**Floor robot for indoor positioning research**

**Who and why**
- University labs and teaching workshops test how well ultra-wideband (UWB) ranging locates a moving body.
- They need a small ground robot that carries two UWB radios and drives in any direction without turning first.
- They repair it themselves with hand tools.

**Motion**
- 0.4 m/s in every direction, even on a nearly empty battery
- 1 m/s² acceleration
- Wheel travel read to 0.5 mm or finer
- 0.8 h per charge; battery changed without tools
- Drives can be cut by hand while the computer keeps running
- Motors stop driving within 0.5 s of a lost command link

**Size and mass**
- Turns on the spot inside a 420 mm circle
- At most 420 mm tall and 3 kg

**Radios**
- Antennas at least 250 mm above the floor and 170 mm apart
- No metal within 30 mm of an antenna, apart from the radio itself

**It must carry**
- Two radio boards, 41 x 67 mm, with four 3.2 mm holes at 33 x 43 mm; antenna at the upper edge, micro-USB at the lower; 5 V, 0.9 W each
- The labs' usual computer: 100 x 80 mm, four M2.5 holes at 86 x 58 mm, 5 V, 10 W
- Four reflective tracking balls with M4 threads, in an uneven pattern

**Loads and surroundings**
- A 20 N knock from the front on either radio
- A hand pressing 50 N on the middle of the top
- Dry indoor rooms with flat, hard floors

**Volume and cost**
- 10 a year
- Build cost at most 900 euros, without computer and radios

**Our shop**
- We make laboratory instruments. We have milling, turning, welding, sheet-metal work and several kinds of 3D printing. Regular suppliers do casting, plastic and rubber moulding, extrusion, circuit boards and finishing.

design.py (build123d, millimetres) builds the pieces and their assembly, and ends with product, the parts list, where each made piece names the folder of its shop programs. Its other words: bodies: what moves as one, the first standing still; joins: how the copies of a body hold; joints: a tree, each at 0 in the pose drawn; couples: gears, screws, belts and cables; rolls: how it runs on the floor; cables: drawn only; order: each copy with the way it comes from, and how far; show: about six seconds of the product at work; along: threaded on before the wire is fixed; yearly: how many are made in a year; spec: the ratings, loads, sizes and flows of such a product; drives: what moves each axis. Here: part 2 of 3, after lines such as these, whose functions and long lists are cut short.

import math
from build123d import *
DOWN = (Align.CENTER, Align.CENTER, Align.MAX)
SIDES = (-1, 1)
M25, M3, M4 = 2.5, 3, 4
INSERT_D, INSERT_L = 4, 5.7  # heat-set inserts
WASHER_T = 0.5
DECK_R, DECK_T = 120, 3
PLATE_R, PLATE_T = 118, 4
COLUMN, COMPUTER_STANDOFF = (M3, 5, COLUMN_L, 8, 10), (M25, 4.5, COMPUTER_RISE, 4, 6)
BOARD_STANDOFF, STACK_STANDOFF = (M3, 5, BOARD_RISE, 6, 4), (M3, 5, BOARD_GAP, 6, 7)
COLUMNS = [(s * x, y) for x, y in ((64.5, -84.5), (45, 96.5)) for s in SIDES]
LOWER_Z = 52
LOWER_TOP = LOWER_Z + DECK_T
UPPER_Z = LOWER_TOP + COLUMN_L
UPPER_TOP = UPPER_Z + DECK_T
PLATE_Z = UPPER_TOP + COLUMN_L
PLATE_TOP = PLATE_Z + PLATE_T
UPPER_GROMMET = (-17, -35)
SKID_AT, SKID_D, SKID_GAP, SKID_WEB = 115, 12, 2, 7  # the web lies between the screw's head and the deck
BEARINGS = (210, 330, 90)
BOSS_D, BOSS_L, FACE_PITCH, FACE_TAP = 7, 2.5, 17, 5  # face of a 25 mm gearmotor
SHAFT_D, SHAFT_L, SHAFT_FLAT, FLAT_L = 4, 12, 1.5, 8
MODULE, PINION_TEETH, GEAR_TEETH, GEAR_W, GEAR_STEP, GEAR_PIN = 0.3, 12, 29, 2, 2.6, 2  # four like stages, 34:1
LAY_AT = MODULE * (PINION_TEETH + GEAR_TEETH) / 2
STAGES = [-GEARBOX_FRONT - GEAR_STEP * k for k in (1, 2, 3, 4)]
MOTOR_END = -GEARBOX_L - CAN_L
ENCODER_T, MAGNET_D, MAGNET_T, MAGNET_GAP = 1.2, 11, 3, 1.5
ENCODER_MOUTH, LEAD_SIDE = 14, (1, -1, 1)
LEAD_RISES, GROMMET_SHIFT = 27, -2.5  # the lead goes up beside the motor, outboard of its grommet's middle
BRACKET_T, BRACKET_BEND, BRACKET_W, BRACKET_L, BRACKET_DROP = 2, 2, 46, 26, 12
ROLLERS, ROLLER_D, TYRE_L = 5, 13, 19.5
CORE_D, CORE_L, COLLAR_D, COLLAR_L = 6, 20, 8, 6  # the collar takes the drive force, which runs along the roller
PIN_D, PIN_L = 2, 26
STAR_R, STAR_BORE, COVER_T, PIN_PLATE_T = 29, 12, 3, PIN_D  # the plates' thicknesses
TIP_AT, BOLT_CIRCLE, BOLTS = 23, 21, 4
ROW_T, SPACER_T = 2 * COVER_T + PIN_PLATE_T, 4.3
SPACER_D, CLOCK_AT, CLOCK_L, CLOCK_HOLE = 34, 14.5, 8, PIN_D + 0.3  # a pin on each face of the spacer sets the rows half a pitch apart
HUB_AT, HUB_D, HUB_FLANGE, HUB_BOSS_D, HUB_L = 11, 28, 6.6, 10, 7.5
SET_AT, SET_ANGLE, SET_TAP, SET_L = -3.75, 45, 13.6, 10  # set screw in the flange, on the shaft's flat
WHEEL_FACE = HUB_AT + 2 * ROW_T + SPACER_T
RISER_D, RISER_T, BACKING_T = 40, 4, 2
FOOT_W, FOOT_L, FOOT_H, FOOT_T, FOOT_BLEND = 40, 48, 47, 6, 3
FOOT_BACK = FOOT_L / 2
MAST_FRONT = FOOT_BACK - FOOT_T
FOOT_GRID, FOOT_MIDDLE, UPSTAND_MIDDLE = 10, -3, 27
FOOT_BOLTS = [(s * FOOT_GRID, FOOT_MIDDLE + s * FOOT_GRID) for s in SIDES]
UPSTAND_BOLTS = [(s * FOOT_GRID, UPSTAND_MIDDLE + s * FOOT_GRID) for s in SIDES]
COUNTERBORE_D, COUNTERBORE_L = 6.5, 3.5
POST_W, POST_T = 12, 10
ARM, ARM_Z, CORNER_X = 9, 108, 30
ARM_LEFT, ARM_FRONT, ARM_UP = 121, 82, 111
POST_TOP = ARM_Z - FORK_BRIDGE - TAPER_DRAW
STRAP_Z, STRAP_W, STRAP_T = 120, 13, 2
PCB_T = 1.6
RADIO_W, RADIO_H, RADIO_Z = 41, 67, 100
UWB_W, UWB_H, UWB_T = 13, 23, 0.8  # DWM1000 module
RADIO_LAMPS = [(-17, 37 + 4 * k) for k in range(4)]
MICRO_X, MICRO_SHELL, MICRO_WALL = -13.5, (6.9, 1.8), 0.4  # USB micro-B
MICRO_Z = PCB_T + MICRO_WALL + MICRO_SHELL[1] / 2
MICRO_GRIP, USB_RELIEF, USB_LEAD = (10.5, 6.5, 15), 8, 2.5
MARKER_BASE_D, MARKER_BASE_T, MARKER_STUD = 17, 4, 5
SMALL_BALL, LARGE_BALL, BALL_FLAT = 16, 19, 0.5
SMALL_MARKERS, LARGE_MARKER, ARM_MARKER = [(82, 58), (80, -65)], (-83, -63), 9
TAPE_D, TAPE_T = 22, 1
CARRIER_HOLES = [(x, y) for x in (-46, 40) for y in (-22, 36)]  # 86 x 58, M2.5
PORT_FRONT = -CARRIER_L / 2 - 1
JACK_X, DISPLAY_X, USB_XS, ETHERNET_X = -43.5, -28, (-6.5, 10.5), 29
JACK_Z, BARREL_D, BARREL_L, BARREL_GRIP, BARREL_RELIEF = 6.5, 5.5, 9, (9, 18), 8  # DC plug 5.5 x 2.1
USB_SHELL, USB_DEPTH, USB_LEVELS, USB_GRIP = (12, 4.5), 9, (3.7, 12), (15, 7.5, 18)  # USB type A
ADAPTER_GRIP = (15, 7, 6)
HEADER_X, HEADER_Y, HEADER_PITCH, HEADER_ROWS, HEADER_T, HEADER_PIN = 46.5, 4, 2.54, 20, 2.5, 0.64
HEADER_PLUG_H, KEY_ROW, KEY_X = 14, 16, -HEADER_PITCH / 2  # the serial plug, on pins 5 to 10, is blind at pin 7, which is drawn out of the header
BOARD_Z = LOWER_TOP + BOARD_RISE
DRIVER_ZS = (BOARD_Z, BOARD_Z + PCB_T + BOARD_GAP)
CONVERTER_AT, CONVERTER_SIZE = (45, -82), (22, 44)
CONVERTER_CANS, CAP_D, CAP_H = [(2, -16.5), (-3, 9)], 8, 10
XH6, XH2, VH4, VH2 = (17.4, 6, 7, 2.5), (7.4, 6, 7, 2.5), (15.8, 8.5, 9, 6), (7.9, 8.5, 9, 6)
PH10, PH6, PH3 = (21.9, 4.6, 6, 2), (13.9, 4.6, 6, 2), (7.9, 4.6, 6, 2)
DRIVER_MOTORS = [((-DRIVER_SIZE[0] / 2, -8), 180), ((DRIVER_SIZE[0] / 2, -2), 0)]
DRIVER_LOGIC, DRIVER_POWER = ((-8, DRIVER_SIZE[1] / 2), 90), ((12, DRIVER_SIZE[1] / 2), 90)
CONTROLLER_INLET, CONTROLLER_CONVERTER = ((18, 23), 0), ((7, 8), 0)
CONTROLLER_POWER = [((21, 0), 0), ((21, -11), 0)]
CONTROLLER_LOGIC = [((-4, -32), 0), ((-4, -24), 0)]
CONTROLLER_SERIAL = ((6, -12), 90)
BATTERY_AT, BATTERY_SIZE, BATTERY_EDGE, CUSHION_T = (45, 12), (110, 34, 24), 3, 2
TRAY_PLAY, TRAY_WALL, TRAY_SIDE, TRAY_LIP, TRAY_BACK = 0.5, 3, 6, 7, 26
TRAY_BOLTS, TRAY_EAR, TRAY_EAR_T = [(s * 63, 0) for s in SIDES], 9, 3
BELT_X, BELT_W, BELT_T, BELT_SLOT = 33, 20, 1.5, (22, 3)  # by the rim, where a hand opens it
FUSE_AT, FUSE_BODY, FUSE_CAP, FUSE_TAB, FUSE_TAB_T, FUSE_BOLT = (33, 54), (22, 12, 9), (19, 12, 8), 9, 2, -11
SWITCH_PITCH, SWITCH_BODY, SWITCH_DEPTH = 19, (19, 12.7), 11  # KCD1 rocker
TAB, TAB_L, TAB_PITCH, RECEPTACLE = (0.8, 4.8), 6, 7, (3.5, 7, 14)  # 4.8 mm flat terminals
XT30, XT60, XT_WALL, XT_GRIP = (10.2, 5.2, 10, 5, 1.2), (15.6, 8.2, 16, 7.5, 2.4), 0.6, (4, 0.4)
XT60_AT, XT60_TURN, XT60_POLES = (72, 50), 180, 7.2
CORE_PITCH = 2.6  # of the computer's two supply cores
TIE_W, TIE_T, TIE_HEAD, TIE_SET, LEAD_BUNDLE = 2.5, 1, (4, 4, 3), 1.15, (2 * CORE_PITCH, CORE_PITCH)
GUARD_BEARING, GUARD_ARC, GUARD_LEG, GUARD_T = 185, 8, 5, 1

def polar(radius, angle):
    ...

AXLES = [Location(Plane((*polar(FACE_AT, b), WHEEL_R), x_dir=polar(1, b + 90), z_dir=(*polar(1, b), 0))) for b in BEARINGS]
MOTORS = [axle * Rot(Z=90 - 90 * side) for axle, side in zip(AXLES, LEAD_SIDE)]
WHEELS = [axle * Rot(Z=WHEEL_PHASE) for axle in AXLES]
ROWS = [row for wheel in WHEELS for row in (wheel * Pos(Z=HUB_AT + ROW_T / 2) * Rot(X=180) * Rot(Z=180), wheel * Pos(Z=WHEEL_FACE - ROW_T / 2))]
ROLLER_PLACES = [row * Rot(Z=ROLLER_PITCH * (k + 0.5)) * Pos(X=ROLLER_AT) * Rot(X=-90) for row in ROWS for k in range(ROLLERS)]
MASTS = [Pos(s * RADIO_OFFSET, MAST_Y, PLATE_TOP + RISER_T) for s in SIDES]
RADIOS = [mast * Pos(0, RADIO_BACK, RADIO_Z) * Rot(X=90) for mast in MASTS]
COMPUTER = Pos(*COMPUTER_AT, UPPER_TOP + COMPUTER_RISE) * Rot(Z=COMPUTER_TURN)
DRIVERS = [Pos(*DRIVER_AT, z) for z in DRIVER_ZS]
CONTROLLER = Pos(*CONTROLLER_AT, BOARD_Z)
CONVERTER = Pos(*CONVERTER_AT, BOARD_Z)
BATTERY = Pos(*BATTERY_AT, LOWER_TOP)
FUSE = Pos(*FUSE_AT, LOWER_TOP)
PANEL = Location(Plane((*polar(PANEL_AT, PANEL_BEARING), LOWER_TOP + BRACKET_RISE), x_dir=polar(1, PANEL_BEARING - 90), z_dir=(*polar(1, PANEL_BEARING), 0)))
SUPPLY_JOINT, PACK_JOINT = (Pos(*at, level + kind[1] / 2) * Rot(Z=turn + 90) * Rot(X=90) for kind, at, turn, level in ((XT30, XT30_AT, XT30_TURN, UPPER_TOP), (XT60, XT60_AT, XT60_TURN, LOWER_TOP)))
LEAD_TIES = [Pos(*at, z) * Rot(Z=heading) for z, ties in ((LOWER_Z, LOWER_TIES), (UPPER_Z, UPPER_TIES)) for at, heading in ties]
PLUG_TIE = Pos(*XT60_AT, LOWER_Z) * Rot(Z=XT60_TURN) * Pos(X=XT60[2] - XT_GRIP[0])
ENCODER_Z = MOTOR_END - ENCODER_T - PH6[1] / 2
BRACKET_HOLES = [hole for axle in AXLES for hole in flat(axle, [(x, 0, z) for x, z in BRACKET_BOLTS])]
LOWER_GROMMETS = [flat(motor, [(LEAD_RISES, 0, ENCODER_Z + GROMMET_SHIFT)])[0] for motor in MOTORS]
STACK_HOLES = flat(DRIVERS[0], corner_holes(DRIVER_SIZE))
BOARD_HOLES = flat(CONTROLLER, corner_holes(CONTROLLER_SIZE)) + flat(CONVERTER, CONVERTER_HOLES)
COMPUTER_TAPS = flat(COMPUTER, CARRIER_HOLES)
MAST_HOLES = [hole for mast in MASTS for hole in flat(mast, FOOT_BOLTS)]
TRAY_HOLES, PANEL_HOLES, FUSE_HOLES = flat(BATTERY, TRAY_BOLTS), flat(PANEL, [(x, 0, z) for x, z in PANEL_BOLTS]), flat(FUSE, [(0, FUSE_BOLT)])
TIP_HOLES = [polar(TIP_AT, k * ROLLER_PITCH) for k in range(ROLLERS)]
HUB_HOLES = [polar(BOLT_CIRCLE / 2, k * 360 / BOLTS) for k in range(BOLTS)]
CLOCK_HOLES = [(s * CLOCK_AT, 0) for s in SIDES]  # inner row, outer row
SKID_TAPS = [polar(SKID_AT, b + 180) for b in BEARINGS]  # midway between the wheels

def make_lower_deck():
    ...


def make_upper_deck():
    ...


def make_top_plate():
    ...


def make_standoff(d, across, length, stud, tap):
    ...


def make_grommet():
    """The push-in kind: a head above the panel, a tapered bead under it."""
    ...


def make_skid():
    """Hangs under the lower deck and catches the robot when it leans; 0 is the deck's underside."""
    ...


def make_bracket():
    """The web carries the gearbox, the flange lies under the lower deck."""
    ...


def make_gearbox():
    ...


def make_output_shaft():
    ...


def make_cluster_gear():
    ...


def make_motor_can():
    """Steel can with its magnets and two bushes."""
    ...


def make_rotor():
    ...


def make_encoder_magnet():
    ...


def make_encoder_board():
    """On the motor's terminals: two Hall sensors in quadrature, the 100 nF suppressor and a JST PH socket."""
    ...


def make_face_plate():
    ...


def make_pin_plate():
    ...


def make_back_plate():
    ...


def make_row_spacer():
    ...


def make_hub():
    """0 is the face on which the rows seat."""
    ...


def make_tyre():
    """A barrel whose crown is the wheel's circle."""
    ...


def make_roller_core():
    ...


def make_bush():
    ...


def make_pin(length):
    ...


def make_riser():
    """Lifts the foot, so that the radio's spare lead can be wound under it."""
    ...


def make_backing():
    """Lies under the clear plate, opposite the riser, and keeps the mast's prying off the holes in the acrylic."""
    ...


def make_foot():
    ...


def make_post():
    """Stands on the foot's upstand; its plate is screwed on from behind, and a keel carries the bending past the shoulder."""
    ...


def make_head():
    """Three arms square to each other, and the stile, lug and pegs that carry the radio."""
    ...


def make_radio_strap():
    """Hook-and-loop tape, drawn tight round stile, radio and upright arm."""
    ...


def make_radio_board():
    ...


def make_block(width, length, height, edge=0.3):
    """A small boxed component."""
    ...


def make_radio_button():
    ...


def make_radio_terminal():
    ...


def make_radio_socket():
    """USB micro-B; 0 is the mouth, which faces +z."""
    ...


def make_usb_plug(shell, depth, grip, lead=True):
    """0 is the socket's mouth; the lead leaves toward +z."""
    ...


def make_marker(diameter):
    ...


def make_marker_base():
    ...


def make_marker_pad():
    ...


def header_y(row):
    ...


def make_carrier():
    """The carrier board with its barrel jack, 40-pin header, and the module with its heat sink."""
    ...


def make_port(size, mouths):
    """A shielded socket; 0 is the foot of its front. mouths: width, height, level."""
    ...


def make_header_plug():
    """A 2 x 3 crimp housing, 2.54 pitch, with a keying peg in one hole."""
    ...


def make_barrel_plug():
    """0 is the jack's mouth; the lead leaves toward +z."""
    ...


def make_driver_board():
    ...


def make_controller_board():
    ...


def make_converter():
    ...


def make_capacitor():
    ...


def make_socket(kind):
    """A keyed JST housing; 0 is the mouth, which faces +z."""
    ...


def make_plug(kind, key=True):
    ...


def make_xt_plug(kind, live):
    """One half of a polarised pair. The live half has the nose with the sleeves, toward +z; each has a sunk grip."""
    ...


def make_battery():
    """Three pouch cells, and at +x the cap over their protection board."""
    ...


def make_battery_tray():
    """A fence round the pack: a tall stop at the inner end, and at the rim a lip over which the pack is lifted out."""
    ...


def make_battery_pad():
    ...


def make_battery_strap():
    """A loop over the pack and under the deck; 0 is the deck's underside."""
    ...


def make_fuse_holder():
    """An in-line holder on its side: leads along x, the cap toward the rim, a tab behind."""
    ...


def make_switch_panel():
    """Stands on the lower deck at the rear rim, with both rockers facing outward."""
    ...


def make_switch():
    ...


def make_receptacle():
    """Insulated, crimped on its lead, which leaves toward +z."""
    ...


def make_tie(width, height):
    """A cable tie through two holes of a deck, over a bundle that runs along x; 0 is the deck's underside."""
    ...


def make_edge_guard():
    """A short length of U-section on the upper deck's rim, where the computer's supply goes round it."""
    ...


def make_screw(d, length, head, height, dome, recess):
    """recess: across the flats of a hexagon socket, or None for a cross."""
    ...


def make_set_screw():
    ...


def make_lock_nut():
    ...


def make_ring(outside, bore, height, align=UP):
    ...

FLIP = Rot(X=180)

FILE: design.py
def side_entry(board, kind, mouth):
    return board * Pos(*mouth[0], PCB_T + kind[1] / 2) * Rot(Z=mouth[1] + 90) * Rot(X=90)


def top_entry(board, kind, spot):
    return board * Pos(*spot[0], PCB_T + kind[2]) * Rot(Z=spot[1])


MOTOR_SOCKETS = [side_entry(driver, XH6, mouth) for driver in DRIVERS for mouth in DRIVER_MOTORS]
SIDE_LOGIC = [side_entry(driver, PH10, DRIVER_LOGIC) for driver in DRIVERS]
SIDE_POWER = [side_entry(driver, VH2, DRIVER_POWER) for driver in DRIVERS]
TOP_LOGIC = [top_entry(CONTROLLER, PH10, spot) for spot in CONTROLLER_LOGIC]
TOP_POWER = [top_entry(CONTROLLER, VH2, spot) for spot in CONTROLLER_POWER]
SERIAL, INLET, CONVERTER_FEED = (top_entry(CONTROLLER, *socket) for socket in ((PH3, CONTROLLER_SERIAL), (VH4, CONTROLLER_INLET), (XH2, CONTROLLER_CONVERTER)))
ENCODER_SOCKETS = [motor * Pos(ENCODER_MOUTH, 0, ENCODER_Z) * Rot(Y=90) * Rot(Z=90) for motor in MOTORS]
MICRO_SOCKETS = [radio * Pos(MICRO_X, -0.5, MICRO_Z) * Rot(X=90) for radio in RADIOS]
USB_SOCKETS = [COMPUTER * Pos(x, PORT_FRONT, PCB_T + USB_LEVELS[0]) * Rot(X=90) for x in USB_XS]
ADAPTER = USB_SOCKETS[1] * Pos(Y=USB_LEVELS[1] - USB_LEVELS[0])
JACK = COMPUTER * Pos(JACK_X, PORT_FRONT, PCB_T + JACK_Z) * Rot(X=90)
HEADER_PLUG = COMPUTER * Pos(HEADER_X, header_y(KEY_ROW), PCB_T + HEADER_T)
SWITCHES = [PANEL * Pos(-s * SWITCH_PITCH / 2, 0, BRACKET_T) * Rot(Z=90) for s in SIDES]  # main, drives
RECEPTACLES = [switch * Pos(s * TAB_PITCH / 2, 0, -SWITCH_DEPTH) * FLIP for switch in SWITCHES for s in SIDES]  # upper, lower
DECK_BOLTS = [(at, LOWER_TOP + grip) for holes, grip in ((TRAY_HOLES, TRAY_EAR_T), (PANEL_HOLES, BRACKET_T), (FUSE_HOLES, FUSE_TAB_T)) for at in holes]
CLOCK_PINS = [wheel * Pos(*at, HUB_AT + ROW_T + z) for wheel in WHEELS for at, z in zip(CLOCK_HOLES, (SPACER_T - CLOCK_L, 0))]
CLUSTERS = [motor * Pos(0, y, z) for motor in MOTORS for y, z in zip((LAY_AT, 0, LAY_AT), STAGES[1:])]
MARKER_SEATS = [*[Pos(*at, PLATE_TOP) for at in SMALL_MARKERS], MASTS[1] * Pos(CORNER_X - ARM_LEFT + ARM_MARKER, MAST_FRONT + ARM / 2, ARM_Z + ARM), Pos(*LARGE_MARKER, PLATE_TOP + TAPE_T)]
POST_BOLTS = [mast * Pos(x, FOOT_BACK, z) * Rot(X=-90) for mast in MASTS for x, z in UPSTAND_BOLTS]
HEAD_BOLTS = [mast * Pos(0, MAST_FRONT + ARM / 2, POST_TOP) for mast in MASTS]
SET_SCREWS = [wheel * Rot(Z=SET_ANGLE) * Pos(SHAFT_FLAT + SET_L, 0, HUB_AT + SET_AT) * Rot(Y=90) for wheel in WHEELS]

if __name__ == "__main__":
    column, computer_standoff, board_standoff, stack_standoff = (make_standoff(*kind) for kind in (COLUMN, COMPUTER_STANDOFF, BOARD_STANDOFF, STACK_STANDOFF))
    grommet, bracket, gearbox, output_shaft, cluster_gear = make_grommet(), make_bracket(), make_gearbox(), make_output_shaft(), make_cluster_gear()
    motor_can, rotor, encoder_magnet, encoder_board = make_motor_can(), make_rotor(), make_encoder_magnet(), make_encoder_board()
    face_plate, pin_plate, back_plate, row_spacer, hub = make_face_plate(), make_pin_plate(), make_back_plate(), make_row_spacer(), make_hub()
    tyre, roller_core, bush, pin = make_tyre(), make_roller_core(), make_bush(), make_pin(PIN_L)
    clocking_pin, backing, switch, receptacle, lead_tie = make_pin(CLOCK_L), make_backing(), make_switch(), make_receptacle(), make_tie(*LEAD_BUNDLE)
    riser, foot, post, head, radio_strap, skid = make_riser(), make_foot(), make_post(), make_head(), make_radio_strap(), make_skid()
    radio_board, radio_socket, radio_button, radio_terminal = make_radio_board(), make_radio_socket(), make_radio_button(), make_radio_terminal()
    radio_shield, radio_antenna, radio_lamp = make_block(10, 12, 2), make_block(6, 9, 1), make_block(3, 1.6, 0.8)
    micro_plug, usb_plug = make_usb_plug(MICRO_SHELL, 4.5, MICRO_GRIP), make_usb_plug(USB_SHELL, USB_DEPTH, USB_GRIP)
    small_marker, marker_base = make_marker(SMALL_BALL), make_marker_base()
    usb_port = make_port((14.5, 17, 15.6), [(*USB_SHELL, level) for level in USB_LEVELS])
    display_port = make_port((17.5, 16, 16.5), [(14, 4.5, 4), (16, 4.7, 12.5)])
    ethernet_port = make_port((16, 21, 14), [(11.8, 8.5, 6.5)])
    driver_board, capacitor = make_driver_board(), make_capacitor()
    motor_socket, side_logic, top_logic, side_power, top_power = (make_socket(kind) for kind in (XH6, PH10, PH10, VH2, VH2))
    motor_plug, logic_plug, power_plug, encoder_plug = make_plug(XH6), make_plug(PH10), make_plug(VH2), make_plug(PH6, key=False)
    computer_screw, tip_screw = (make_screw(M25, length, 5, 2.1, 1.2, None) for length in (6, 8))
    hub_screw = make_screw(M3, 25, 5.6, 2.4, 1.3, None)
    short_screw, screw = make_screw(M3, 6, 5.7, 1.65, 1.4, 2), make_screw(M3, 10, 5.7, 1.65, 1.4, 2)
    cap_screw, set_screw, lock_nut = make_screw(M3, 20, 5.5, 3, 0.3, 2.5), make_set_screw(), make_lock_nut()
    washer, insert = make_ring(7, 3.2, WASHER_T), make_ring(INSERT_D, M3, INSERT_L, DOWN)

    assembly = Compound(children=[
        Pos(Z=LOWER_Z) * make_lower_deck(),  # Lower deck-1
        Pos(Z=UPPER_Z) * make_upper_deck(),  # Upper deck-1
        Pos(Z=PLATE_Z) * make_top_plate(),  # Top plate-1
        *[Pos(*at, z) * column for z in (LOWER_TOP, UPPER_TOP) for at in COLUMNS],  # Column
        *[Pos(*at, LOWER_Z) * FLIP * lock_nut for at in COLUMNS],  # Column nut
        *[Pos(*at, PLATE_TOP) * washer for at in COLUMNS],  # Plate washer
        *[Pos(*at, PLATE_TOP + WASHER_T) * screw for at in COLUMNS],  # Plate screw, nylon patch
        *[Pos(*at, z) * grommet for z, spots in ((LOWER_Z, LOWER_GROMMETS), (UPPER_Z, [UPPER_GROMMET])) for at in spots],  # Grommet
        *[Pos(*at, LOWER_Z) * skid for at in SKID_TAPS],  # Skid
        *[Pos(*at, LOWER_Z - SKID_WEB) * FLIP * screw for at in SKID_TAPS],  # Skid screw, thread lock
        *[axle * bracket for axle in AXLES],  # Motor bracket
        *[Pos(*at, LOWER_TOP) * screw for at in BRACKET_HOLES],  # Bracket screw
        *[Pos(*at, LOWER_Z - BRACKET_T) * FLIP * lock_nut for at in BRACKET_HOLES],  # Bracket nut
        *[motor * gearbox for motor in MOTORS],  # Gearbox
        *[wheel * Rot(Z=SET_ANGLE) * output_shaft for wheel in WHEELS],  # Output shaft
        *[place * cluster_gear for place in CLUSTERS[0::3]],  # Third gear
        *[place * cluster_gear for place in CLUSTERS[1::3]],  # Second gear
        *[place * cluster_gear for place in CLUSTERS[2::3]],  # First gear
        *[motor * motor_can for motor in MOTORS],  # Motor can
        *[motor * rotor for motor in MOTORS],  # Motor rotor
        *[motor * Pos(Z=MOTOR_END - ENCODER_T - MAGNET_GAP) * encoder_magnet for motor in MOTORS],  # Encoder magnet
        *[motor * Pos(Z=MOTOR_END) * encoder_board for motor in MOTORS],  # Encoder board
        *[place * encoder_plug for place in ENCODER_SOCKETS],  # Encoder plug
        *[axle * Pos(s * FACE_PITCH / 2, 0, BRACKET_T) * short_screw for axle in AXLES for s in SIDES],  # Motor screw, thread lock
        *[wheel * Pos(Z=HUB_AT) * hub for wheel in WHEELS],  # Wheel hub
        *[place * set_screw for place in SET_SCREWS],  # Set screw, thread lock
        *[wheel * Pos(Z=HUB_AT + ROW_T) * row_spacer for wheel in WHEELS],  # Row spacer
        *[place * clocking_pin for place in CLOCK_PINS],  # Clocking pin
        *[wheel * Pos(*at, WHEEL_FACE) * hub_screw for wheel in WHEELS for at in HUB_HOLES],  # Hub screw, thread lock
        *[row * Pos(Z=-ROW_T / 2) * back_plate for row in ROWS],  # Wheel back plate
        *[row * Pos(Z=-PIN_PLATE_T / 2) * pin_plate for row in ROWS],  # Wheel pin plate
        *[row * Pos(Z=PIN_PLATE_T / 2) * face_plate for row in ROWS],  # Wheel face plate
        *[row * Pos(*at, ROW_T / 2) * tip_screw for row in ROWS for at in TIP_HOLES],  # Tip screw, thread lock
        *[place * tyre for place in ROLLER_PLACES],  # Omni wheel roller
        *[place * roller_core for place in ROLLER_PLACES],  # Roller core
        *[place * Rot(X=a) * Pos(Z=CORE_L / 2) * bush for place in ROLLER_PLACES for a in (0, 180)],  # Roller bush
        *[place * Pos(Z=-PIN_L / 2) * pin for place in ROLLER_PLACES],  # Roller pin
        *[mast * Pos(0, FOOT_MIDDLE, -RISER_T) * riser for mast in MASTS],  # Mast riser
        *[mast * foot for mast in MASTS],  # Mast foot
        *[mast * post for mast in MASTS],  # Mast post
        *[mast * head for mast in MASTS],  # Mast head
        *[place * insert for place in POST_BOLTS + HEAD_BOLTS],  # Insert
        *[place * Pos(Z=POST_T - FOOT_T) * screw for place in POST_BOLTS],  # Post screw, nylon patch
        *[place * Pos(Z=ARM_Z + ARM - POST_TOP) * cap_screw for place in HEAD_BOLTS],  # Head screw, nylon patch
        *[mast * Pos(*at, FOOT_T - COUNTERBORE_L) * cap_screw for mast in MASTS for at in FOOT_BOLTS],  # Foot screw
        *[mast * Pos(0, FOOT_MIDDLE, -RISER_T - PLATE_T - BACKING_T) * backing for mast in MASTS],  # Mast backing
        *[Pos(*at, PLATE_Z - BACKING_T) * FLIP * lock_nut for at in MAST_HOLES],  # Foot nut
        *[radio * radio_board for radio in RADIOS],  # Radio board
        *[radio * Pos(0, RADIO_H - UWB_H + 6.5, PCB_T + UWB_T) * radio_shield for radio in RADIOS],  # Radio shield
        *[radio * Pos(0, RADIO_H - 5, PCB_T + UWB_T) * radio_antenna for radio in RADIOS],  # Radio antenna
        *[radio * Pos(16.5, 38.5, PCB_T) * radio_button for radio in RADIOS],  # Radio button
        *[radio * Pos(10, 4, PCB_T) * radio_terminal for radio in RADIOS],  # Radio terminal
        *[radio * Pos(*at, PCB_T) * radio_lamp for radio in RADIOS for at in RADIO_LAMPS],  # Radio lamp
        *[place * radio_socket for place in MICRO_SOCKETS],  # Radio socket
        *[place * micro_plug for place in MICRO_SOCKETS],  # Radio plug
        *[mast * Pos(Z=STRAP_Z) * radio_strap for mast in MASTS],  # Radio strap
        *[seat * marker_base for seat in MARKER_SEATS],  # Marker base
        *[seat * Pos(Z=MARKER_BASE_T) * small_marker for seat in MARKER_SEATS[:3]],  # Marker
        MARKER_SEATS[3] * Pos(Z=MARKER_BASE_T) * make_marker(LARGE_BALL),  # Large marker-1
        Pos(*LARGE_MARKER, PLATE_TOP) * make_marker_pad(),  # Marker pad-1
        COMPUTER * make_carrier(),  # Computer board-1
        COMPUTER * Pos(DISPLAY_X, PORT_FRONT, PCB_T) * display_port,  # Display port-1
        COMPUTER * Pos(USB_XS[0], PORT_FRONT, PCB_T) * usb_port,  # Left USB port-1
        COMPUTER * Pos(USB_XS[1], PORT_FRONT, PCB_T) * usb_port,  # Right USB port-1
        COMPUTER * Pos(ETHERNET_X, PORT_FRONT, PCB_T) * ethernet_port,  # Ethernet port-1
        *[place * usb_plug for place in USB_SOCKETS],  # USB plug
        ADAPTER * make_usb_plug(USB_SHELL, USB_DEPTH, ADAPTER_GRIP, lead=False),  # Wireless adapter-1
        JACK * make_barrel_plug(),  # Barrel plug-1
        HEADER_PLUG * make_header_plug(),  # Header plug-1
        *[Pos(*at, UPPER_TOP) * computer_standoff for at in COMPUTER_TAPS],  # Computer standoff
        *[COMPUTER * Pos(*at, PCB_T) * computer_screw for at in CARRIER_HOLES],  # Computer screw, thread lock
        *[driver * driver_board for driver in DRIVERS],  # Driver board
        CONTROLLER * make_controller_board(),  # Controller board-1
        CONVERTER * make_converter(),  # Converter-1
        *[CONVERTER * Pos(*at, PCB_T) * capacitor for at in CONVERTER_CANS],  # Converter capacitor
        *[Pos(*at, BOARD_Z) * FLIP * board_standoff for at in STACK_HOLES + BOARD_HOLES],  # Board standoff
        *[Pos(*at, DRIVER_ZS[1]) * FLIP * stack_standoff for at in STACK_HOLES],  # Stack standoff
        *[Pos(*at, z + PCB_T) * lock_nut for z, spots in ((DRIVER_ZS[1], STACK_HOLES), (BOARD_Z, BOARD_HOLES)) for at in spots],  # Board nut
        *[Pos(*at, LOWER_Z) * FLIP * short_screw for at in STACK_HOLES + BOARD_HOLES],  # Board screw, thread lock
        *[place * motor_socket for place in MOTOR_SOCKETS],  # Motor socket
        *[place * motor_plug for place in MOTOR_SOCKETS[:3]],  # Motor plug
        *[place * side_logic for place in SIDE_LOGIC],  # Side logic socket
        *[place * top_logic for place in TOP_LOGIC],  # Top logic socket
        *[place * logic_plug for place in SIDE_LOGIC + TOP_LOGIC],  # Logic plug
        *[place * side_power for place in SIDE_POWER],  # Side power socket
        *[place * top_power for place in TOP_POWER],  # Top power socket
        *[place * power_plug for place in SIDE_POWER + TOP_POWER],  # Power plug
        SERIAL * make_socket(PH3),  # Serial socket-1
        SERIAL * make_plug(PH3),  # Serial plug-1
        INLET * make_socket(VH4),  # Rail socket-1
        INLET * make_plug(VH4),  # Rail plug-1
        CONVERTER_FEED * make_socket(XH2),  # Converter socket-1
        CONVERTER_FEED * make_plug(XH2),  # Converter plug-1
        BATTERY * make_battery_tray(),  # Battery tray-1
        BATTERY * make_battery_pad(),  # Battery pad-1
        BATTERY * Pos(Z=CUSHION_T) * make_battery(),  # Battery-1
        BATTERY * Pos(BELT_X, 0, -DECK_T) * make_battery_strap(),  # Battery strap-1
        PACK_JOINT * make_xt_plug(XT60, live=True),  # Battery plug-1
        PACK_JOINT * make_xt_plug(XT60, live=False),  # Inlet plug-1
        FUSE * make_fuse_holder(),  # Fuse holder-1
        PANEL * make_switch_panel(),  # Switch panel-1
        SWITCHES[0] * switch,  # Main switch-1
        SWITCHES[1] * switch,  # Drive switch-1
        *[place * receptacle for place in RECEPTACLES],  # Flat receptacle
        *[Pos(*at, z) * screw for at, z in DECK_BOLTS],  # Deck screw
        *[Pos(*at, LOWER_Z) * FLIP * lock_nut for at, _ in DECK_BOLTS],  # Deck nut
        SUPPLY_JOINT * make_xt_plug(XT30, live=True),  # Supply plug-1
        SUPPLY_JOINT * make_xt_plug(XT30, live=False),  # Computer plug-1
        PLUG_TIE * make_tie(XT60[0], XT60[1] - XT_GRIP[1]),  # Long cable tie-1
        *[place * lead_tie for place in LEAD_TIES],  # Cable tie
        Pos(Z=UPPER_Z) * Rot(Z=GUARD_BEARING - GUARD_ARC / 2) * make_edge_guard(),  # Edge guard-1
    ])


# ---------------------------------------------------------------- Product


def made(folder, material, finish):
    return {"folder": folder, "material": material, "finish": finish}


def bought(name, finish, material, grams, *threads):
    return {"bought": name, "finish": finish, "material": material, "grams": grams, **({"threads": list(threads)} if threads else {})}


def thread(male, d, start, end):
    return {"male": male, "d": d, "pitch": {M25: 0.45, M3: 0.5, M4: 0.7}[d], "from": list(start), "to": list(end)}


def standoff(kind, finish, material, grams):
    d, _, length, stud, tap = kind
    return bought(f"hexagon standoff M{d} x {length}, male-female", finish, material, grams, thread(True, d, (0, 0, 0), (0, 0, -stud)), thread(False, d, (0, 0, length), (0, 0, length - tap)))


GEAR_MOTOR = "25 mm brushed DC gear motor 12 V 200 rpm, 1.8 A stall, 34:1 spur gearbox"
ENCODER = "Hall quadrature encoder, 11 pulses a turn, 3.3 V"
RADIO = "UWB ranging radio node, DWM1000, USB 5 V 0.9 W"
JETSON = "Jetson Nano single-board computer 5 V 10 W"
STEP_DOWN = "step-down converter module 12 V to 5 V 5 A, current-limited, with soldered leads"
ROCKER = "rocker switch 21 x 15, 12 V DC 16 A"
GEARS = ("Third gear", "Second gear", "First gear")
SHEET, BAR = "aluminium 5052-H32", "aluminium 6061-T6"

PIECES = {
    "Lower deck": made("lower_deck", SHEET, "black anodised"),
    "Upper deck": made("upper_deck", SHEET, "black anodised"),
    "Top plate": made("top_plate", "acrylic", "clear"),
    "Motor bracket": made("motor_bracket", SHEET, "black anodised"),
    "Switch panel": made("switch_panel", SHEET, "black anodised"),
    "Mast backing": made("mast_backing", SHEET, "black anodised"),
    "Battery tray": made("battery_tray", "PETG", "black plastic"),
    "Skid": made("skid", "PA6", "black plastic"),
    "Wheel hub": made("wheel_hub", BAR, "aluminium"),
    "Row spacer": made("row_spacer", BAR, "aluminium"),
    "Wheel back plate": made("wheel_back_plate", SHEET, "aluminium"),
    "Wheel pin plate": made("wheel_pin_plate", SHEET, "aluminium"),
    "Wheel face plate": made("wheel_face_plate", SHEET, "aluminium"),
    "Omni wheel roller": made("roller_tyre", "rubber NR", "black rubber"),
    "Roller core": made("roller_core", BAR, "aluminium"),
    "Mast riser": made("mast_riser", "PETG", "black plastic"),
    "Mast foot": made("mast_foot", "PETG", "white plastic"),
    "Mast post": made("mast_post", "PETG", "white plastic"),
    "Mast head": made("mast_head", "PETG", "white plastic"),
    "Marker pad": made("marker_pad", "foam", "white plastic"),
    "Battery pad": made("battery_pad", "foam", "black rubber"),
    "Driver board": made("driver_board", "FR4", "black plastic"),
    "Controller board": made("controller_board", "FR4", "black plastic"),
    "Column": standoff(COLUMN, "brass", "brass", 6.5),
    "Computer standoff": standoff(COMPUTER_STANDOFF, "brass", "brass", 1.1),
    "Board standoff": standoff(BOARD_STANDOFF, "black anodised", "aluminium", 0.4),
    "Stack standoff": standoff(STACK_STANDOFF, "black anodised", "aluminium", 0.7),
    "Grommet": bought("push-in rubber grommet 14 x 18 for 3 mm panel", "black rubber", "rubber", 1.1),
    "Gearbox": bought(GEAR_MOTOR, "steel", "steel", 28, *[thread(False, M3, (s * FACE_PITCH / 2, 0, 0), (s * FACE_PITCH / 2, 0, -FACE_TAP)) for s in SIDES]),
    "Output shaft": bought(GEAR_MOTOR, "steel", "steel", 3.2),
    **{name: bought(GEAR_MOTOR, "brass", "steel", 1) for name in GEARS},
    "Motor can": bought(GEAR_MOTOR, "zinc steel", "steel", 40),
    "Motor rotor": bought(GEAR_MOTOR, "copper", "steel", 20),
    "Encoder magnet": bought(ENCODER, "black plastic", "ferrite", 1.2),
    "Encoder board": bought(ENCODER, "green plastic", "FR4", 2.5),
    "Roller bush": bought("flanged sintered bronze bush 2 x 4 x 4", "bronze", "sintered bronze", 0.3),
    "Roller pin": {"bought": "ISO2338 2x26"},
    "Clocking pin": {"bought": "ISO2338 2x8"},
    "Radio board": bought(RADIO, "black plastic", "FR4", 11),
    "Radio shield": bought(RADIO, "stainless steel", "steel", 1),
    "Radio antenna": bought(RADIO, "white plastic", "ceramic", 0.2),
    "Radio button": bought(RADIO, "dark grey plastic", "PA6", 0.3),
    "Radio terminal": bought(RADIO, "#3a403a plastic", "PA6", 1.2),
    "Radio lamp": bought(RADIO, "white plastic", "PC", 0.01),
    "Radio socket": bought(RADIO, "stainless steel", "steel", 0.3),
    "Radio plug": bought("USB micro-B plug of a moulded lead", "black plastic", "PVC", 3),
    "USB plug": bought("USB type A plug of a moulded lead", "black plastic", "PVC", 6),
    "Radio strap": bought("hook-and-loop strap 13 x 200", "black fabric", "fabric", 2),
    "Battery strap": bought("hook-and-loop battery strap 20 x 200", "black fabric", "fabric", 4),
    "Marker base": bought("motion-capture marker base M4, self-adhesive", "black plastic", "PA6", 0.8, thread(True, M4, (0, 0, MARKER_BASE_T), (0, 0, MARKER_BASE_T + MARKER_STUD))),
    "Marker": bought("retroreflective motion-capture marker 16 mm, M4", "#8f8c84 plastic", "PA6", 2.2, thread(False, M4, (0, 0, 0), (0, 0, MARKER_STUD + 2))),
    "Large marker": bought("retroreflective motion-capture marker 19 mm, M4", "#8f8c84 plastic", "PA6", 3.7, thread(False, M4, (0, 0, 0), (0, 0, MARKER_STUD + 2))),
    "Computer board": bought(JETSON, "black plastic", "FR4", 113),
    "Display port": bought(JETSON, "stainless steel", "steel", 8),
    **{name: bought(JETSON, "stainless steel", "steel", 5) for name in ("Left USB port", "Right USB port")},
    "Ethernet port": bought(JETSON, "stainless steel", "steel", 6),
    "Header plug": bought("crimp plug 2 x 3, 2.54 mm, with keying peg", "black plastic", "PA6", 0.8),
    "Barrel plug": bought("DC barrel plug 5.5 x 2.1 of a moulded lead, 5 A", "black plastic", "PVC", 5),
    "Wireless adapter": bought("USB Wi-Fi and Bluetooth adapter, 5 V 0.5 W", "black plastic", "ABS", 2.5),
    "Converter": bought(STEP_DOWN, "black plastic", "FR4", 14),
    "Converter capacitor": bought(STEP_DOWN, "aluminium", "aluminium", 0.9),
    "Motor socket": bought("JST S6B-XH-A socket, 3 A", "white plastic", "PA6", 0.7),
    "Motor plug": bought("JST XHP-6 plug, 3 A", "white plastic", "PA6", 0.6),
    "Encoder plug": bought("JST PHR-6 plug, 2 A", "white plastic", "PA6", 0.3),
    "Side logic socket": bought("JST S10B-PH-K socket", "white plastic", "PA6", 0.6),
    "Top logic socket": bought("JST B10B-PH-K socket", "white plastic", "PA6", 0.6),
    "Logic plug": bought("JST PHR-10 plug", "white plastic", "PA6", 0.5),
    "Side power socket": bought("JST B2PS-VH socket, 10 A", "white plastic", "PA6", 0.8),
    "Top power socket": bought("JST B2P-VH socket, 10 A", "white plastic", "PA6", 0.7),
    "Power plug": bought("JST VHR-2N plug, 10 A", "white plastic", "PA6", 0.9),
    "Serial socket": bought("JST B3B-PH-K socket", "white plastic", "PA6", 0.2),
    "Serial plug": bought("JST PHR-3 plug", "white plastic", "PA6", 0.2),
    "Rail socket": bought("JST B4P-VH socket, 10 A", "white plastic", "PA6", 1.3),
    "Rail plug": bought("JST VHR-4N plug, 10 A", "white plastic", "PA6", 1.7),
    "Converter socket": bought("JST B2B-XH-A socket, 3 A", "white plastic", "PA6", 0.3),
    "Converter plug": bought("JST XHP-2 plug, 3 A", "white plastic", "PA6", 0.2),
    "Battery": bought("lithium-polymer battery pack 3S 11.1 V 2.2 Ah with balancing protection board and thermistor, cut-off at 15 A and 3 V a cell", "#1c1c22 plastic", "PVC", 195),
    "Battery plug": bought("XT60 female plug, 30 A", "#f0a010 plastic", "PA6", 3.5),
    "Inlet plug": bought("XT60 male plug, 30 A", "#f0a010 plastic", "PA6", 3.2),
    "Supply plug": bought("XT30 female plug, 15 A", "#f0a010 plastic", "PA6", 1.2),
    "Computer plug": bought("XT30 male plug, 15 A", "#f0a010 plastic", "PA6", 1),
    "Fuse holder": bought("in-line fuse holder with 10 A mini blade fuse, 32 V", "black plastic", "PVC", 7),
    "Main switch": bought(ROCKER, "black plastic", "PA6", 4),
    "Drive switch": bought(ROCKER, "red plastic", "PA6", 4),
    "Flat receptacle": bought("insulated crimp receptacle 4.8 x 0.8, 15 A", "red plastic", "PA6", 0.6),
    "Cable tie": bought("cable tie 2.5 x 60", "black plastic", "PA6", 0.1),
    "Long cable tie": bought("cable tie 2.5 x 100", "black plastic", "PA6", 0.2),
    "Edge guard": bought("self-adhesive rubber edge guard for 3 mm sheet", "black rubber", "rubber", 0.3),
    "Insert": {"bought": "INSERT M3x5.7"},
    **{name: {"bought": "ISO7380 M3x6"} for name in ("Motor screw, thread lock", "Board screw, thread lock")},
    "Set screw, thread lock": {"bought": "ISO4026 M4x10"},
    **{name: {"bought": "ISO4762 M3x20", "finish": "stainless steel"} for name in ("Foot screw", "Head screw, nylon patch")},
    "Computer screw, thread lock": {"bought": "ISO7045 M2.5x6", "finish": "stainless steel"},
    "Tip screw, thread lock": {"bought": "ISO7045 M2.5x8", "finish": "stainless steel"},
    "Hub screw, thread lock": {"bought": "ISO7045 M3x25", "finish": "stainless steel"},
    **{name: {"bought": "ISO7380 M3x10", "finish": "stainless steel"} for name in ("Plate screw, nylon patch", "Bracket screw", "Deck screw", "Post screw, nylon patch", "Skid screw, thread lock")},
    **{name: {"bought": "ISO10511 M3"} for name in ("Column nut", "Bracket nut", "Deck nut", "Foot nut", "Board nut")},
    "Plate washer": {"bought": "NYLON M3"},
}

ABOVE, BELOW = [0, 0, 1], [0, 0, -1]
DRIVES = range(len(BEARINGS))


def copies(piece, count, lot=0):
    """The names of a piece's copies, taken count at a time."""
    return [f"{piece}-{lot * count + k + 1}" for k in range(count)]


def spot(place, x=0, y=0, z=0):
    return [round(v, 3) for v in (place * Pos(x, y, z)).position]


def way(place, x=0, y=0, z=1):
    return [round(v, 6) for v in (place * Pos(x, y, z)).position - place.position]


def put(names, side=None, travel=20):
    return {"put": [names] if isinstance(names, str) else names, **({"from": side, "travel": travel} if side else {})}


def group(name, *steps):
    return {"group": name, "steps": list(steps)}


def hinge(name, on, place):
    return {"name": name, "type": "hinge", "on": on, "moves": name, "at": spot(place), "axis": way(place)}


# Bodies and joints
TYRES = [copies("Omni wheel roller", 2 * ROLLERS, i) for i in DRIVES]
BODIES, JOINTS, COUPLES = {"chassis": ["Lower deck-1"]}, [], []
for i in DRIVES:
    wheel_pieces = {"Output shaft": 1, "Wheel hub": 1, "Set screw, thread lock": 1, "Row spacer": 1, "Hub screw, thread lock": BOLTS, "Wheel back plate": 2, "Wheel pin plate": 2, "Wheel face plate": 2,
                    "Tip screw, thread lock": 2 * ROLLERS, "Roller pin": 2 * ROLLERS, "Clocking pin": 2}
    BODIES[f"omni wheel {i + 1}"] = [name for piece, count in wheel_pieces.items() for name in copies(piece, count, i)]
    JOINTS.append(hinge(f"omni wheel {i + 1}", "chassis", AXLES[i]))
    train = [(f"omni wheel {i + 1}", f"Output shaft-{i + 1}")]
    for gear, place in zip(GEARS, CLUSTERS[3 * i:]):
        train.append((f"{gear.lower()} {i + 1}", f"{gear}-{i + 1}"))
        BODIES[train[-1][0]] = [train[-1][1]]
        JOINTS.append(hinge(train[-1][0], "chassis", place))
    BODIES[f"rotor {i + 1}"] = [f"Motor rotor-{i + 1}", f"Encoder magnet-{i + 1}"]
    JOINTS.append(hinge(f"rotor {i + 1}", "chassis", AXLES[i]))
    train.append((f"rotor {i + 1}", f"Motor rotor-{i + 1}"))
    COUPLES += [{"follows": fast[0], "drive": slow[0], "ratio": -GEAR_TEETH / PINION_TEETH, "between": [fast[1], slow[1]], "unit": True} for slow, fast in zip(train, train[1:])]
for k, place in enumerate(ROLLER_PLACES):
    BODIES[f"roller {k + 1}"] = [f"Omni wheel roller-{k + 1}", f"Roller core-{k + 1}", *copies("Roller bush", 2, k)]
    JOINTS.append(hinge(f"roller {k + 1}", f"omni wheel {k // (2 * ROLLERS) + 1}", place))

# Each socket with its board, its plug and its place
SOCKETS = [
    *[(f"Motor socket-{k + 1}", f"Driver board-{k // 2 + 1}", f"Motor plug-{k + 1}" if k in DRIVES else None, place) for k, place in enumerate(MOTOR_SOCKETS)],
    *[(f"Side logic socket-{k + 1}", f"Driver board-{k + 1}", f"Logic plug-{k + 1}", place) for k, place in enumerate(SIDE_LOGIC)],
    *[(f"Side power socket-{k + 1}", f"Driver board-{k + 1}", f"Power plug-{k + 1}", place) for k, place in enumerate(SIDE_POWER)],
    *[(f"Top logic socket-{k + 1}", "Controller board-1", f"Logic plug-{k + 3}", place) for k, place in enumerate(TOP_LOGIC)],
    *[(f"Top power socket-{k + 1}", "Controller board-1", f"Power plug-{k + 3}", place) for k, place in enumerate(TOP_POWER)],
    ("Serial socket-1", "Controller board-1", "Serial plug-1", SERIAL),
    ("Rail socket-1", "Controller board-1", "Rail plug-1", INLET),
    ("Converter socket-1", "Controller board-1", "Converter plug-1", CONVERTER_FEED),
]
JOINS = [
    *[[f"Omni wheel roller-{k + 1}", f"Roller core-{k + 1}", "overmould"] for k in range(len(ROLLER_PLACES))],
    *[[bush, f"Roller core-{k + 1}", "press"] for k in range(len(ROLLER_PLACES)) for bush in copies("Roller bush", 2, k)],
    *[[pin, f"Row spacer-{i + 1}", "press"] for i in DRIVES for pin in copies("Clocking pin", 2, i)],
    *[[socket, board, "solder"] for socket, board, _, _ in SOCKETS],
    *[[plug, socket, "press"] for socket, _, plug, _ in SOCKETS if plug],
    *[[f"Encoder plug-{i + 1}", f"Encoder board-{i + 1}", "press"] for i in DRIVES],
    *[[f"Insert-{k + 1}", host, "press"] for k, host in enumerate(["Mast foot-1", "Mast foot-1", "Mast foot-2", "Mast foot-2", "Mast post-1", "Mast post-2"])],  # knurled, and melted in with an iron
    *[join for n in (1, 2) for join in ([f"Radio strap-{n}", f"Mast head-{n}", "tie"], [f"Radio strap-{n}", f"Radio board-{n}", "tie"], [f"Radio plug-{n}", f"Radio socket-{n}", "press"])],
    *[[plug, "Computer board-1", "press"] for plug in ("Header plug-1", "Barrel plug-1")],
    *[[f"Marker base-{k + 1}", host, "glue"] for k, host in enumerate(["Top plate-1", "Top plate-1", "Mast head-2", "Marker pad-1"])],  # this and the two pads: self-adhesive tape
    *[[f"{port} port-1", "Computer board-1", "solder"] for port in ("Display", "Left USB", "Right USB", "Ethernet")],
    *[join for n in (1, 2, 3) for join in ([f"Encoder magnet-{n}", f"Motor rotor-{n}", "press"], [f"Encoder board-{n}", f"Motor can-{n}", "solder"])],
    ["USB plug-1", "Left USB port-1", "press"],
    ["USB plug-2", "Right USB port-1", "press"],
    ["Wireless adapter-1", "Right USB port-1", "press"],
    ["Marker pad-1", "Top plate-1", "glue"],
    ["Battery pad-1", "Lower deck-1", "glue"],
    ["Battery strap-1", "Battery-1", "tie"],
    ["Battery strap-1", "Lower deck-1", "tie"],
    *[[f"{name} switch-1", "Switch panel-1", "snap"] for name in ("Main", "Drive")],
    *[[receptacle, f"{name} switch-1", "press"] for k, name in enumerate(("Main", "Drive")) for receptacle in copies("Flat receptacle", 2, k)],
    ["Battery plug-1", "Inlet plug-1", "press"],
    ["Long cable tie-1", "Inlet plug-1", "tie"],
    ["Long cable tie-1", "Lower deck-1", "tie"],
    *[[tie, f"{deck} deck-1", "tie"] for k, deck in enumerate(("Lower", "Upper")) for tie in copies("Cable tie", 2, k)],
    ["Edge guard-1", "Upper deck-1", "glue"],
    ["Supply plug-1", "Computer plug-1", "press"],
    ["Supply plug-1", "Upper deck-1", "rests"],  # kept there by its tied lead
]


def roller_steps(k):
    place, bushes = ROLLER_PLACES[k], copies("Roller bush", 2, k)
    return group(f"roller {k + 1}", put(f"Roller core-{k + 1}"), put(f"Omni wheel roller-{k + 1}", way(place), 22),
                 put(bushes[0], way(place), 6), put(bushes[1], way(place, z=-1), 6), put(f"Roller pin-{k + 1}", way(place), 28))


def row_steps(k, out, first, last):
    """Loose on the hub's spigot, which centres the plates."""
    return [put(f"Wheel {first} plate-{k + 1}", out, 25), put(f"Wheel pin plate-{k + 1}", out), *[put(f"@roller {k * ROLLERS + j + 1}", out, 15) for j in range(ROLLERS)], put(f"Wheel {last} plate-{k + 1}", out)]


def drive_steps(i):
    n, out, back = i + 1, way(AXLES[i]), way(AXLES[i], z=-1)
    gearmotor, pins = [f"{piece}-{n}" for piece in ("Gearbox", "Output shaft", "Motor can", "Motor rotor", *GEARS)], copies("Clocking pin", 2, i)
    return [*map(roller_steps, range(2 * ROLLERS * i, 2 * ROLLERS * n)),
            group(f"spacer {n}", put(f"Row spacer-{n}"), put(pins[0], back, 6), put(pins[1], out, 6)),
            group(f"omni wheel {n}", put(f"Wheel hub-{n}"), *row_steps(2 * i, out, "face", "back"), put(f"@spacer {n}", out), *row_steps(2 * i + 1, out, "back", "face"),
                  put(copies("Hub screw, thread lock", BOLTS, i), out, 30), put(copies("Tip screw, thread lock", ROLLERS, 2 * i), back, 10), put(copies("Tip screw, thread lock", ROLLERS, 2 * i + 1), out, 10)),
            group(f"drive {n}", put(gearmotor), put([f"Encoder board-{n}", f"Encoder magnet-{n}"], back, 10), put(f"Motor bracket-{n}", out, 45), put(copies("Motor screw, thread lock", 2, i), out), put(f"@omni wheel {n}", out),
                  put(f"Set screw, thread lock-{n}", way(SET_SCREWS[i]), 32))]


def board_steps(board):
    return group(board.lower(), put(board), put([socket for socket, on, _, _ in SOCKETS if on == board], ABOVE, 12))


def mast_steps(i):
    n, behind, ahead = i + 1, [0, 1, 0], [0, -1, 0]
    radio = [f"Radio {part}-{n}" for part in ("board", "shield", "antenna", "button", "terminal", "socket")] + copies("Radio lamp", len(RADIO_LAMPS), i)
    return group(f"mast {n}", put(f"Mast foot-{n}"), put(copies("Insert", 2, i), behind, 10), put(f"Mast post-{n}", behind, 25), put(copies("Post screw, nylon patch", 2, i), behind, 15),
                 put(f"Insert-{n + 4}", ABOVE, 10), put(f"Mast head-{n}", ABOVE), put(f"Head screw, nylon patch-{n}", ABOVE, 25), put(radio, ahead, 10), {"put": [f"Radio strap-{n}"], "in_place": "wound"})


ORDER = [
    *[step for i in DRIVES for step in drive_steps(i)],
    *map(board_steps, ("Driver board-1", "Driver board-2", "Controller board-1")),
    group("driver stack", put("@driver board-1"), put(copies("Board standoff", 4), BELOW, 10), put(copies("Stack standoff", 4), ABOVE), put("@driver board-2", ABOVE), put(copies("Board nut", 4), ABOVE)),
    group("controller", put("@controller board-1"), put(copies("Board standoff", 4, 1), BELOW, 10), put(copies("Board nut", 4, 1), ABOVE)),
    group("converter", put(["Converter-1", *copies("Converter capacitor", 2)]), put(copies("Board standoff", 2, 4), BELOW, 10), put(copies("Board nut", 2, 4), ABOVE)),
    mast_steps(0),
    mast_steps(1),
    group("upper deck", put("Upper deck-1"), put("Grommet-4", ABOVE, 10), put("Edge guard-1", [*polar(1, GUARD_BEARING), 0], 8), put(copies("Computer standoff", 4), ABOVE, 10),
          put(["Computer board-1", "Display port-1", "Left USB port-1", "Right USB port-1", "Ethernet port-1"], ABOVE), put(copies("Computer screw, thread lock", 4), ABOVE, 35)),
    group("top plate", put("Top plate-1"), put("Marker pad-1", ABOVE), put(["Marker base-1", "Marker base-2", "Marker base-4"], ABOVE), put([*copies("Marker", 2), "Large marker-1"], ABOVE),
          put(copies("Mast riser", 2), ABOVE), put("@mast 1", ABOVE), put("@mast 2", ABOVE), put(copies("Foot screw", 4), ABOVE, 25),
          put(copies("Mast backing", 2), BELOW, 10), put(copies("Foot nut", 4), BELOW, 10)),
    put("Lower deck-1"),
    put(copies("Grommet", 3), ABOVE, 10),
    put(["Battery tray-1", "Switch panel-1", "Fuse holder-1"], ABOVE),
    put(copies("Deck screw", len(DECK_BOLTS)), ABOVE, 40),
    put(copies("Deck nut", len(DECK_BOLTS)), BELOW, 10),
    put("Inlet plug-1", ABOVE),
    put(["Main switch-1", "Drive switch-1"], way(PANEL)),
    put(copies("Flat receptacle", len(RECEPTACLES)), way(RECEPTACLES[0]), 8),
    *[step for i in DRIVES for step in (put(f"@drive {i + 1}", BELOW, 40), put(copies("Bracket screw", 4, i), ABOVE), put(copies("Bracket nut", 4, i), BELOW, 35))],
    *[put(f"@{name}", ABOVE) for name in ("driver stack", "controller", "converter")],
    put(copies("Board screw, thread lock", len(STACK_HOLES + BOARD_HOLES)), BELOW, 45),
    put(copies("Skid", len(SKID_TAPS)), BELOW),
    put(copies("Skid screw, thread lock", len(SKID_TAPS)), BELOW, 50),
    *[put(plug, way(place), 9) for _, _, plug, place in SOCKETS if plug],
    *[put(f"Encoder plug-{i + 1}", way(ENCODER_SOCKETS[i]), 8) for i in DRIVES],  # each lead's small plug goes down through its grommet first
    put("Battery pad-1", ABOVE),
    {"put": ["Long cable tie-1", *copies("Cable tie", 2)], "in_place": "tied"},
    put(copies("Column", 4), ABOVE),
    put(copies("Column nut", 4), BELOW),
    put("@upper deck", ABOVE, 40),
    put(copies("Column", 4, 1), ABOVE),
    put("Header plug-1", ABOVE, 16),
    put([*copies("USB plug", 2), "Wireless adapter-1", "Barrel plug-1"], way(JACK), 12),
    put("Supply plug-1", ABOVE),
    put("Computer plug-1", way(SUPPLY_JOINT), 8),
    {"put": copies("Cable tie", 2, 1), "in_place": "tied"},
    put("@top plate", ABOVE, 30),
    put(copies("Plate washer", 4), ABOVE),
    put(copies("Plate screw, nylon patch", 4), ABOVE),
    put(copies("Radio plug", 2), BELOW, 7),
    put("Marker base-3", ABOVE, 150),
    put("Marker-3", ABOVE, 150),
    {"put": ["Battery-1"], "path": [[0, 0, TRAY_LIP], [BATTERY_SIZE[0] + 25, 0, 0]]},  # last, as it is changed in use
    {"put": ["Battery strap-1"], "in_place": "wound"},
    put("Battery plug-1", way(PACK_JOINT, z=-1), 10),
]


def lead(d, finish, *corners):
    """A cable along a polyline, each corner rounded as far as its legs allow."""
    points = [Vector(corner) for corner in corners]
    legs = [b - a for a, b in zip(points, points[1:])]
    room = [leg.length / (1 if k in (0, len(legs) - 1) else 2) for k, leg in enumerate(legs)]
    through = [(points[0], legs[0])]
    for k, corner in enumerate(points[1:-1]):
        cut = min(room[k], room[k + 1])
        through += [(corner - legs[k].normalized() * cut, legs[k]), (corner + legs[k + 1].normalized() * cut, legs[k + 1])]
    through.append((points[-1], legs[-1]))
    kept = [pair for k, pair in enumerate(through) if k == 0 or (pair[0] - through[k - 1][0]).length > 0.01]
    return {"d": d, "finish": finish, "through": [["chassis", [round(v, 2) for v in at], [round(v, 3) for v in heading.normalized()]] for at, heading in kept]}


def leaves(place, proud, run, x=0):
    """The first two corners of a lead: the back of its plug, and a straight run from there."""
    return [spot(place, x, 0, proud), spot(place, x, 0, proud + run)]


def enters(place, proud, run, x=0):
    return leaves(place, proud, run, x)[::-1]


def over(level, *corners):
    """Corners whose heights count from a deck's top."""
    return [(x, y, level + z) for x, y, z in corners]


def motor_lead(i, rise, *corners):
    start = leaves(ENCODER_SOCKETS[i], PH6[3], LEAD_RISES - ENCODER_MOUTH - PH6[3])
    return lead(3, "#c8601c rubber", *start, *over(LOWER_TOP, (*start[1][:2], rise), *corners), *enters(MOTOR_SOCKETS[i], XH6[3], 11))


def radio_lead(i, drop, turn, *corners):
    """Down the mast, behind the upstand, wound under the foot as far as turn, and on to the computer."""
    coil = [(x, y + FOOT_MIDDLE, -2.7) for a in range(180, turn, 45) for x, y in [polar(RISER_D / 2 + 3.5 + (a - 180) / 120, a)]]
    mast = [spot(MASTS[i], *corner) for corner in [*drop, (-21, 29, -2.7), *coil]]
    return lead(USB_LEAD, "black rubber", *leaves(MICRO_SOCKETS[i], 1 + MICRO_GRIP[2] + USB_RELIEF, 9), *mast, *over(PLATE_TOP, *corners), *enters(USB_SOCKETS[i], 1 + USB_GRIP[2] + USB_RELIEF, 22))


def pack_lead(finish, side):
    """One core from the pack's outer end to its plug, inside the rim."""
    end, y, shift = BATTERY_AT[0] + BATTERY_SIZE[0] / 2, 4 + 1.6 * side, XT60_POLES / 2 * side
    return lead(2.5, finish, *over(LOWER_TOP, (end, y, 15), (112.5 - 1.6 * side, y, 15), (109 - 2 * side, 30, 12)), *enters(PACK_JOINT * FLIP, XT60[2], 17 - 2 * side, shift))


def supply_core(finish, side):
    """One core of the computer's supply: tied along the lower deck, round the guarded rim, and tied again on its way to the XT30 plug."""
    s, low = CORE_PITCH / 2 * side, CORE_PITCH / 2
    return lead(2.5, finish, *leaves(TERMINALS[1], 0, 40 + s, s), *over(LOWER_TOP, (20, -18 + s, low), (-18, -18 + s, low), (-42, -11.5 + s, low), (-102, -11.5 + s, low), (-122.2, -11.5 + s, low)),
                *over(UPPER_TOP, (-122.2, -11 + 1.2 * s, 11), (-105, 2 + 1.1 * s, 11), (-91, 6 + s, low), (-60 + s, 6 + s, low), (-52.2 + s, -35, low), (-48.3 + s, -57, low)), *enters(SUPPLY_JOINT * FLIP, XT30[2], 8, s))


TERMINALS = [CONVERTER * Pos(x, CONVERTER_SIZE[1] / 2, PCB_T + 4) * Rot(X=-90) for x in (-4, 4)]
FUSE_ENDS = [FUSE * Pos(s * FUSE_BODY[0] / 2, 0, FUSE_BODY[2] / 2) * Rot(Y=90 * s) for s in SIDES]
MAIN_OUT, MAIN_IN, DRIVES_IN, DRIVES_OUT = RECEPTACLES
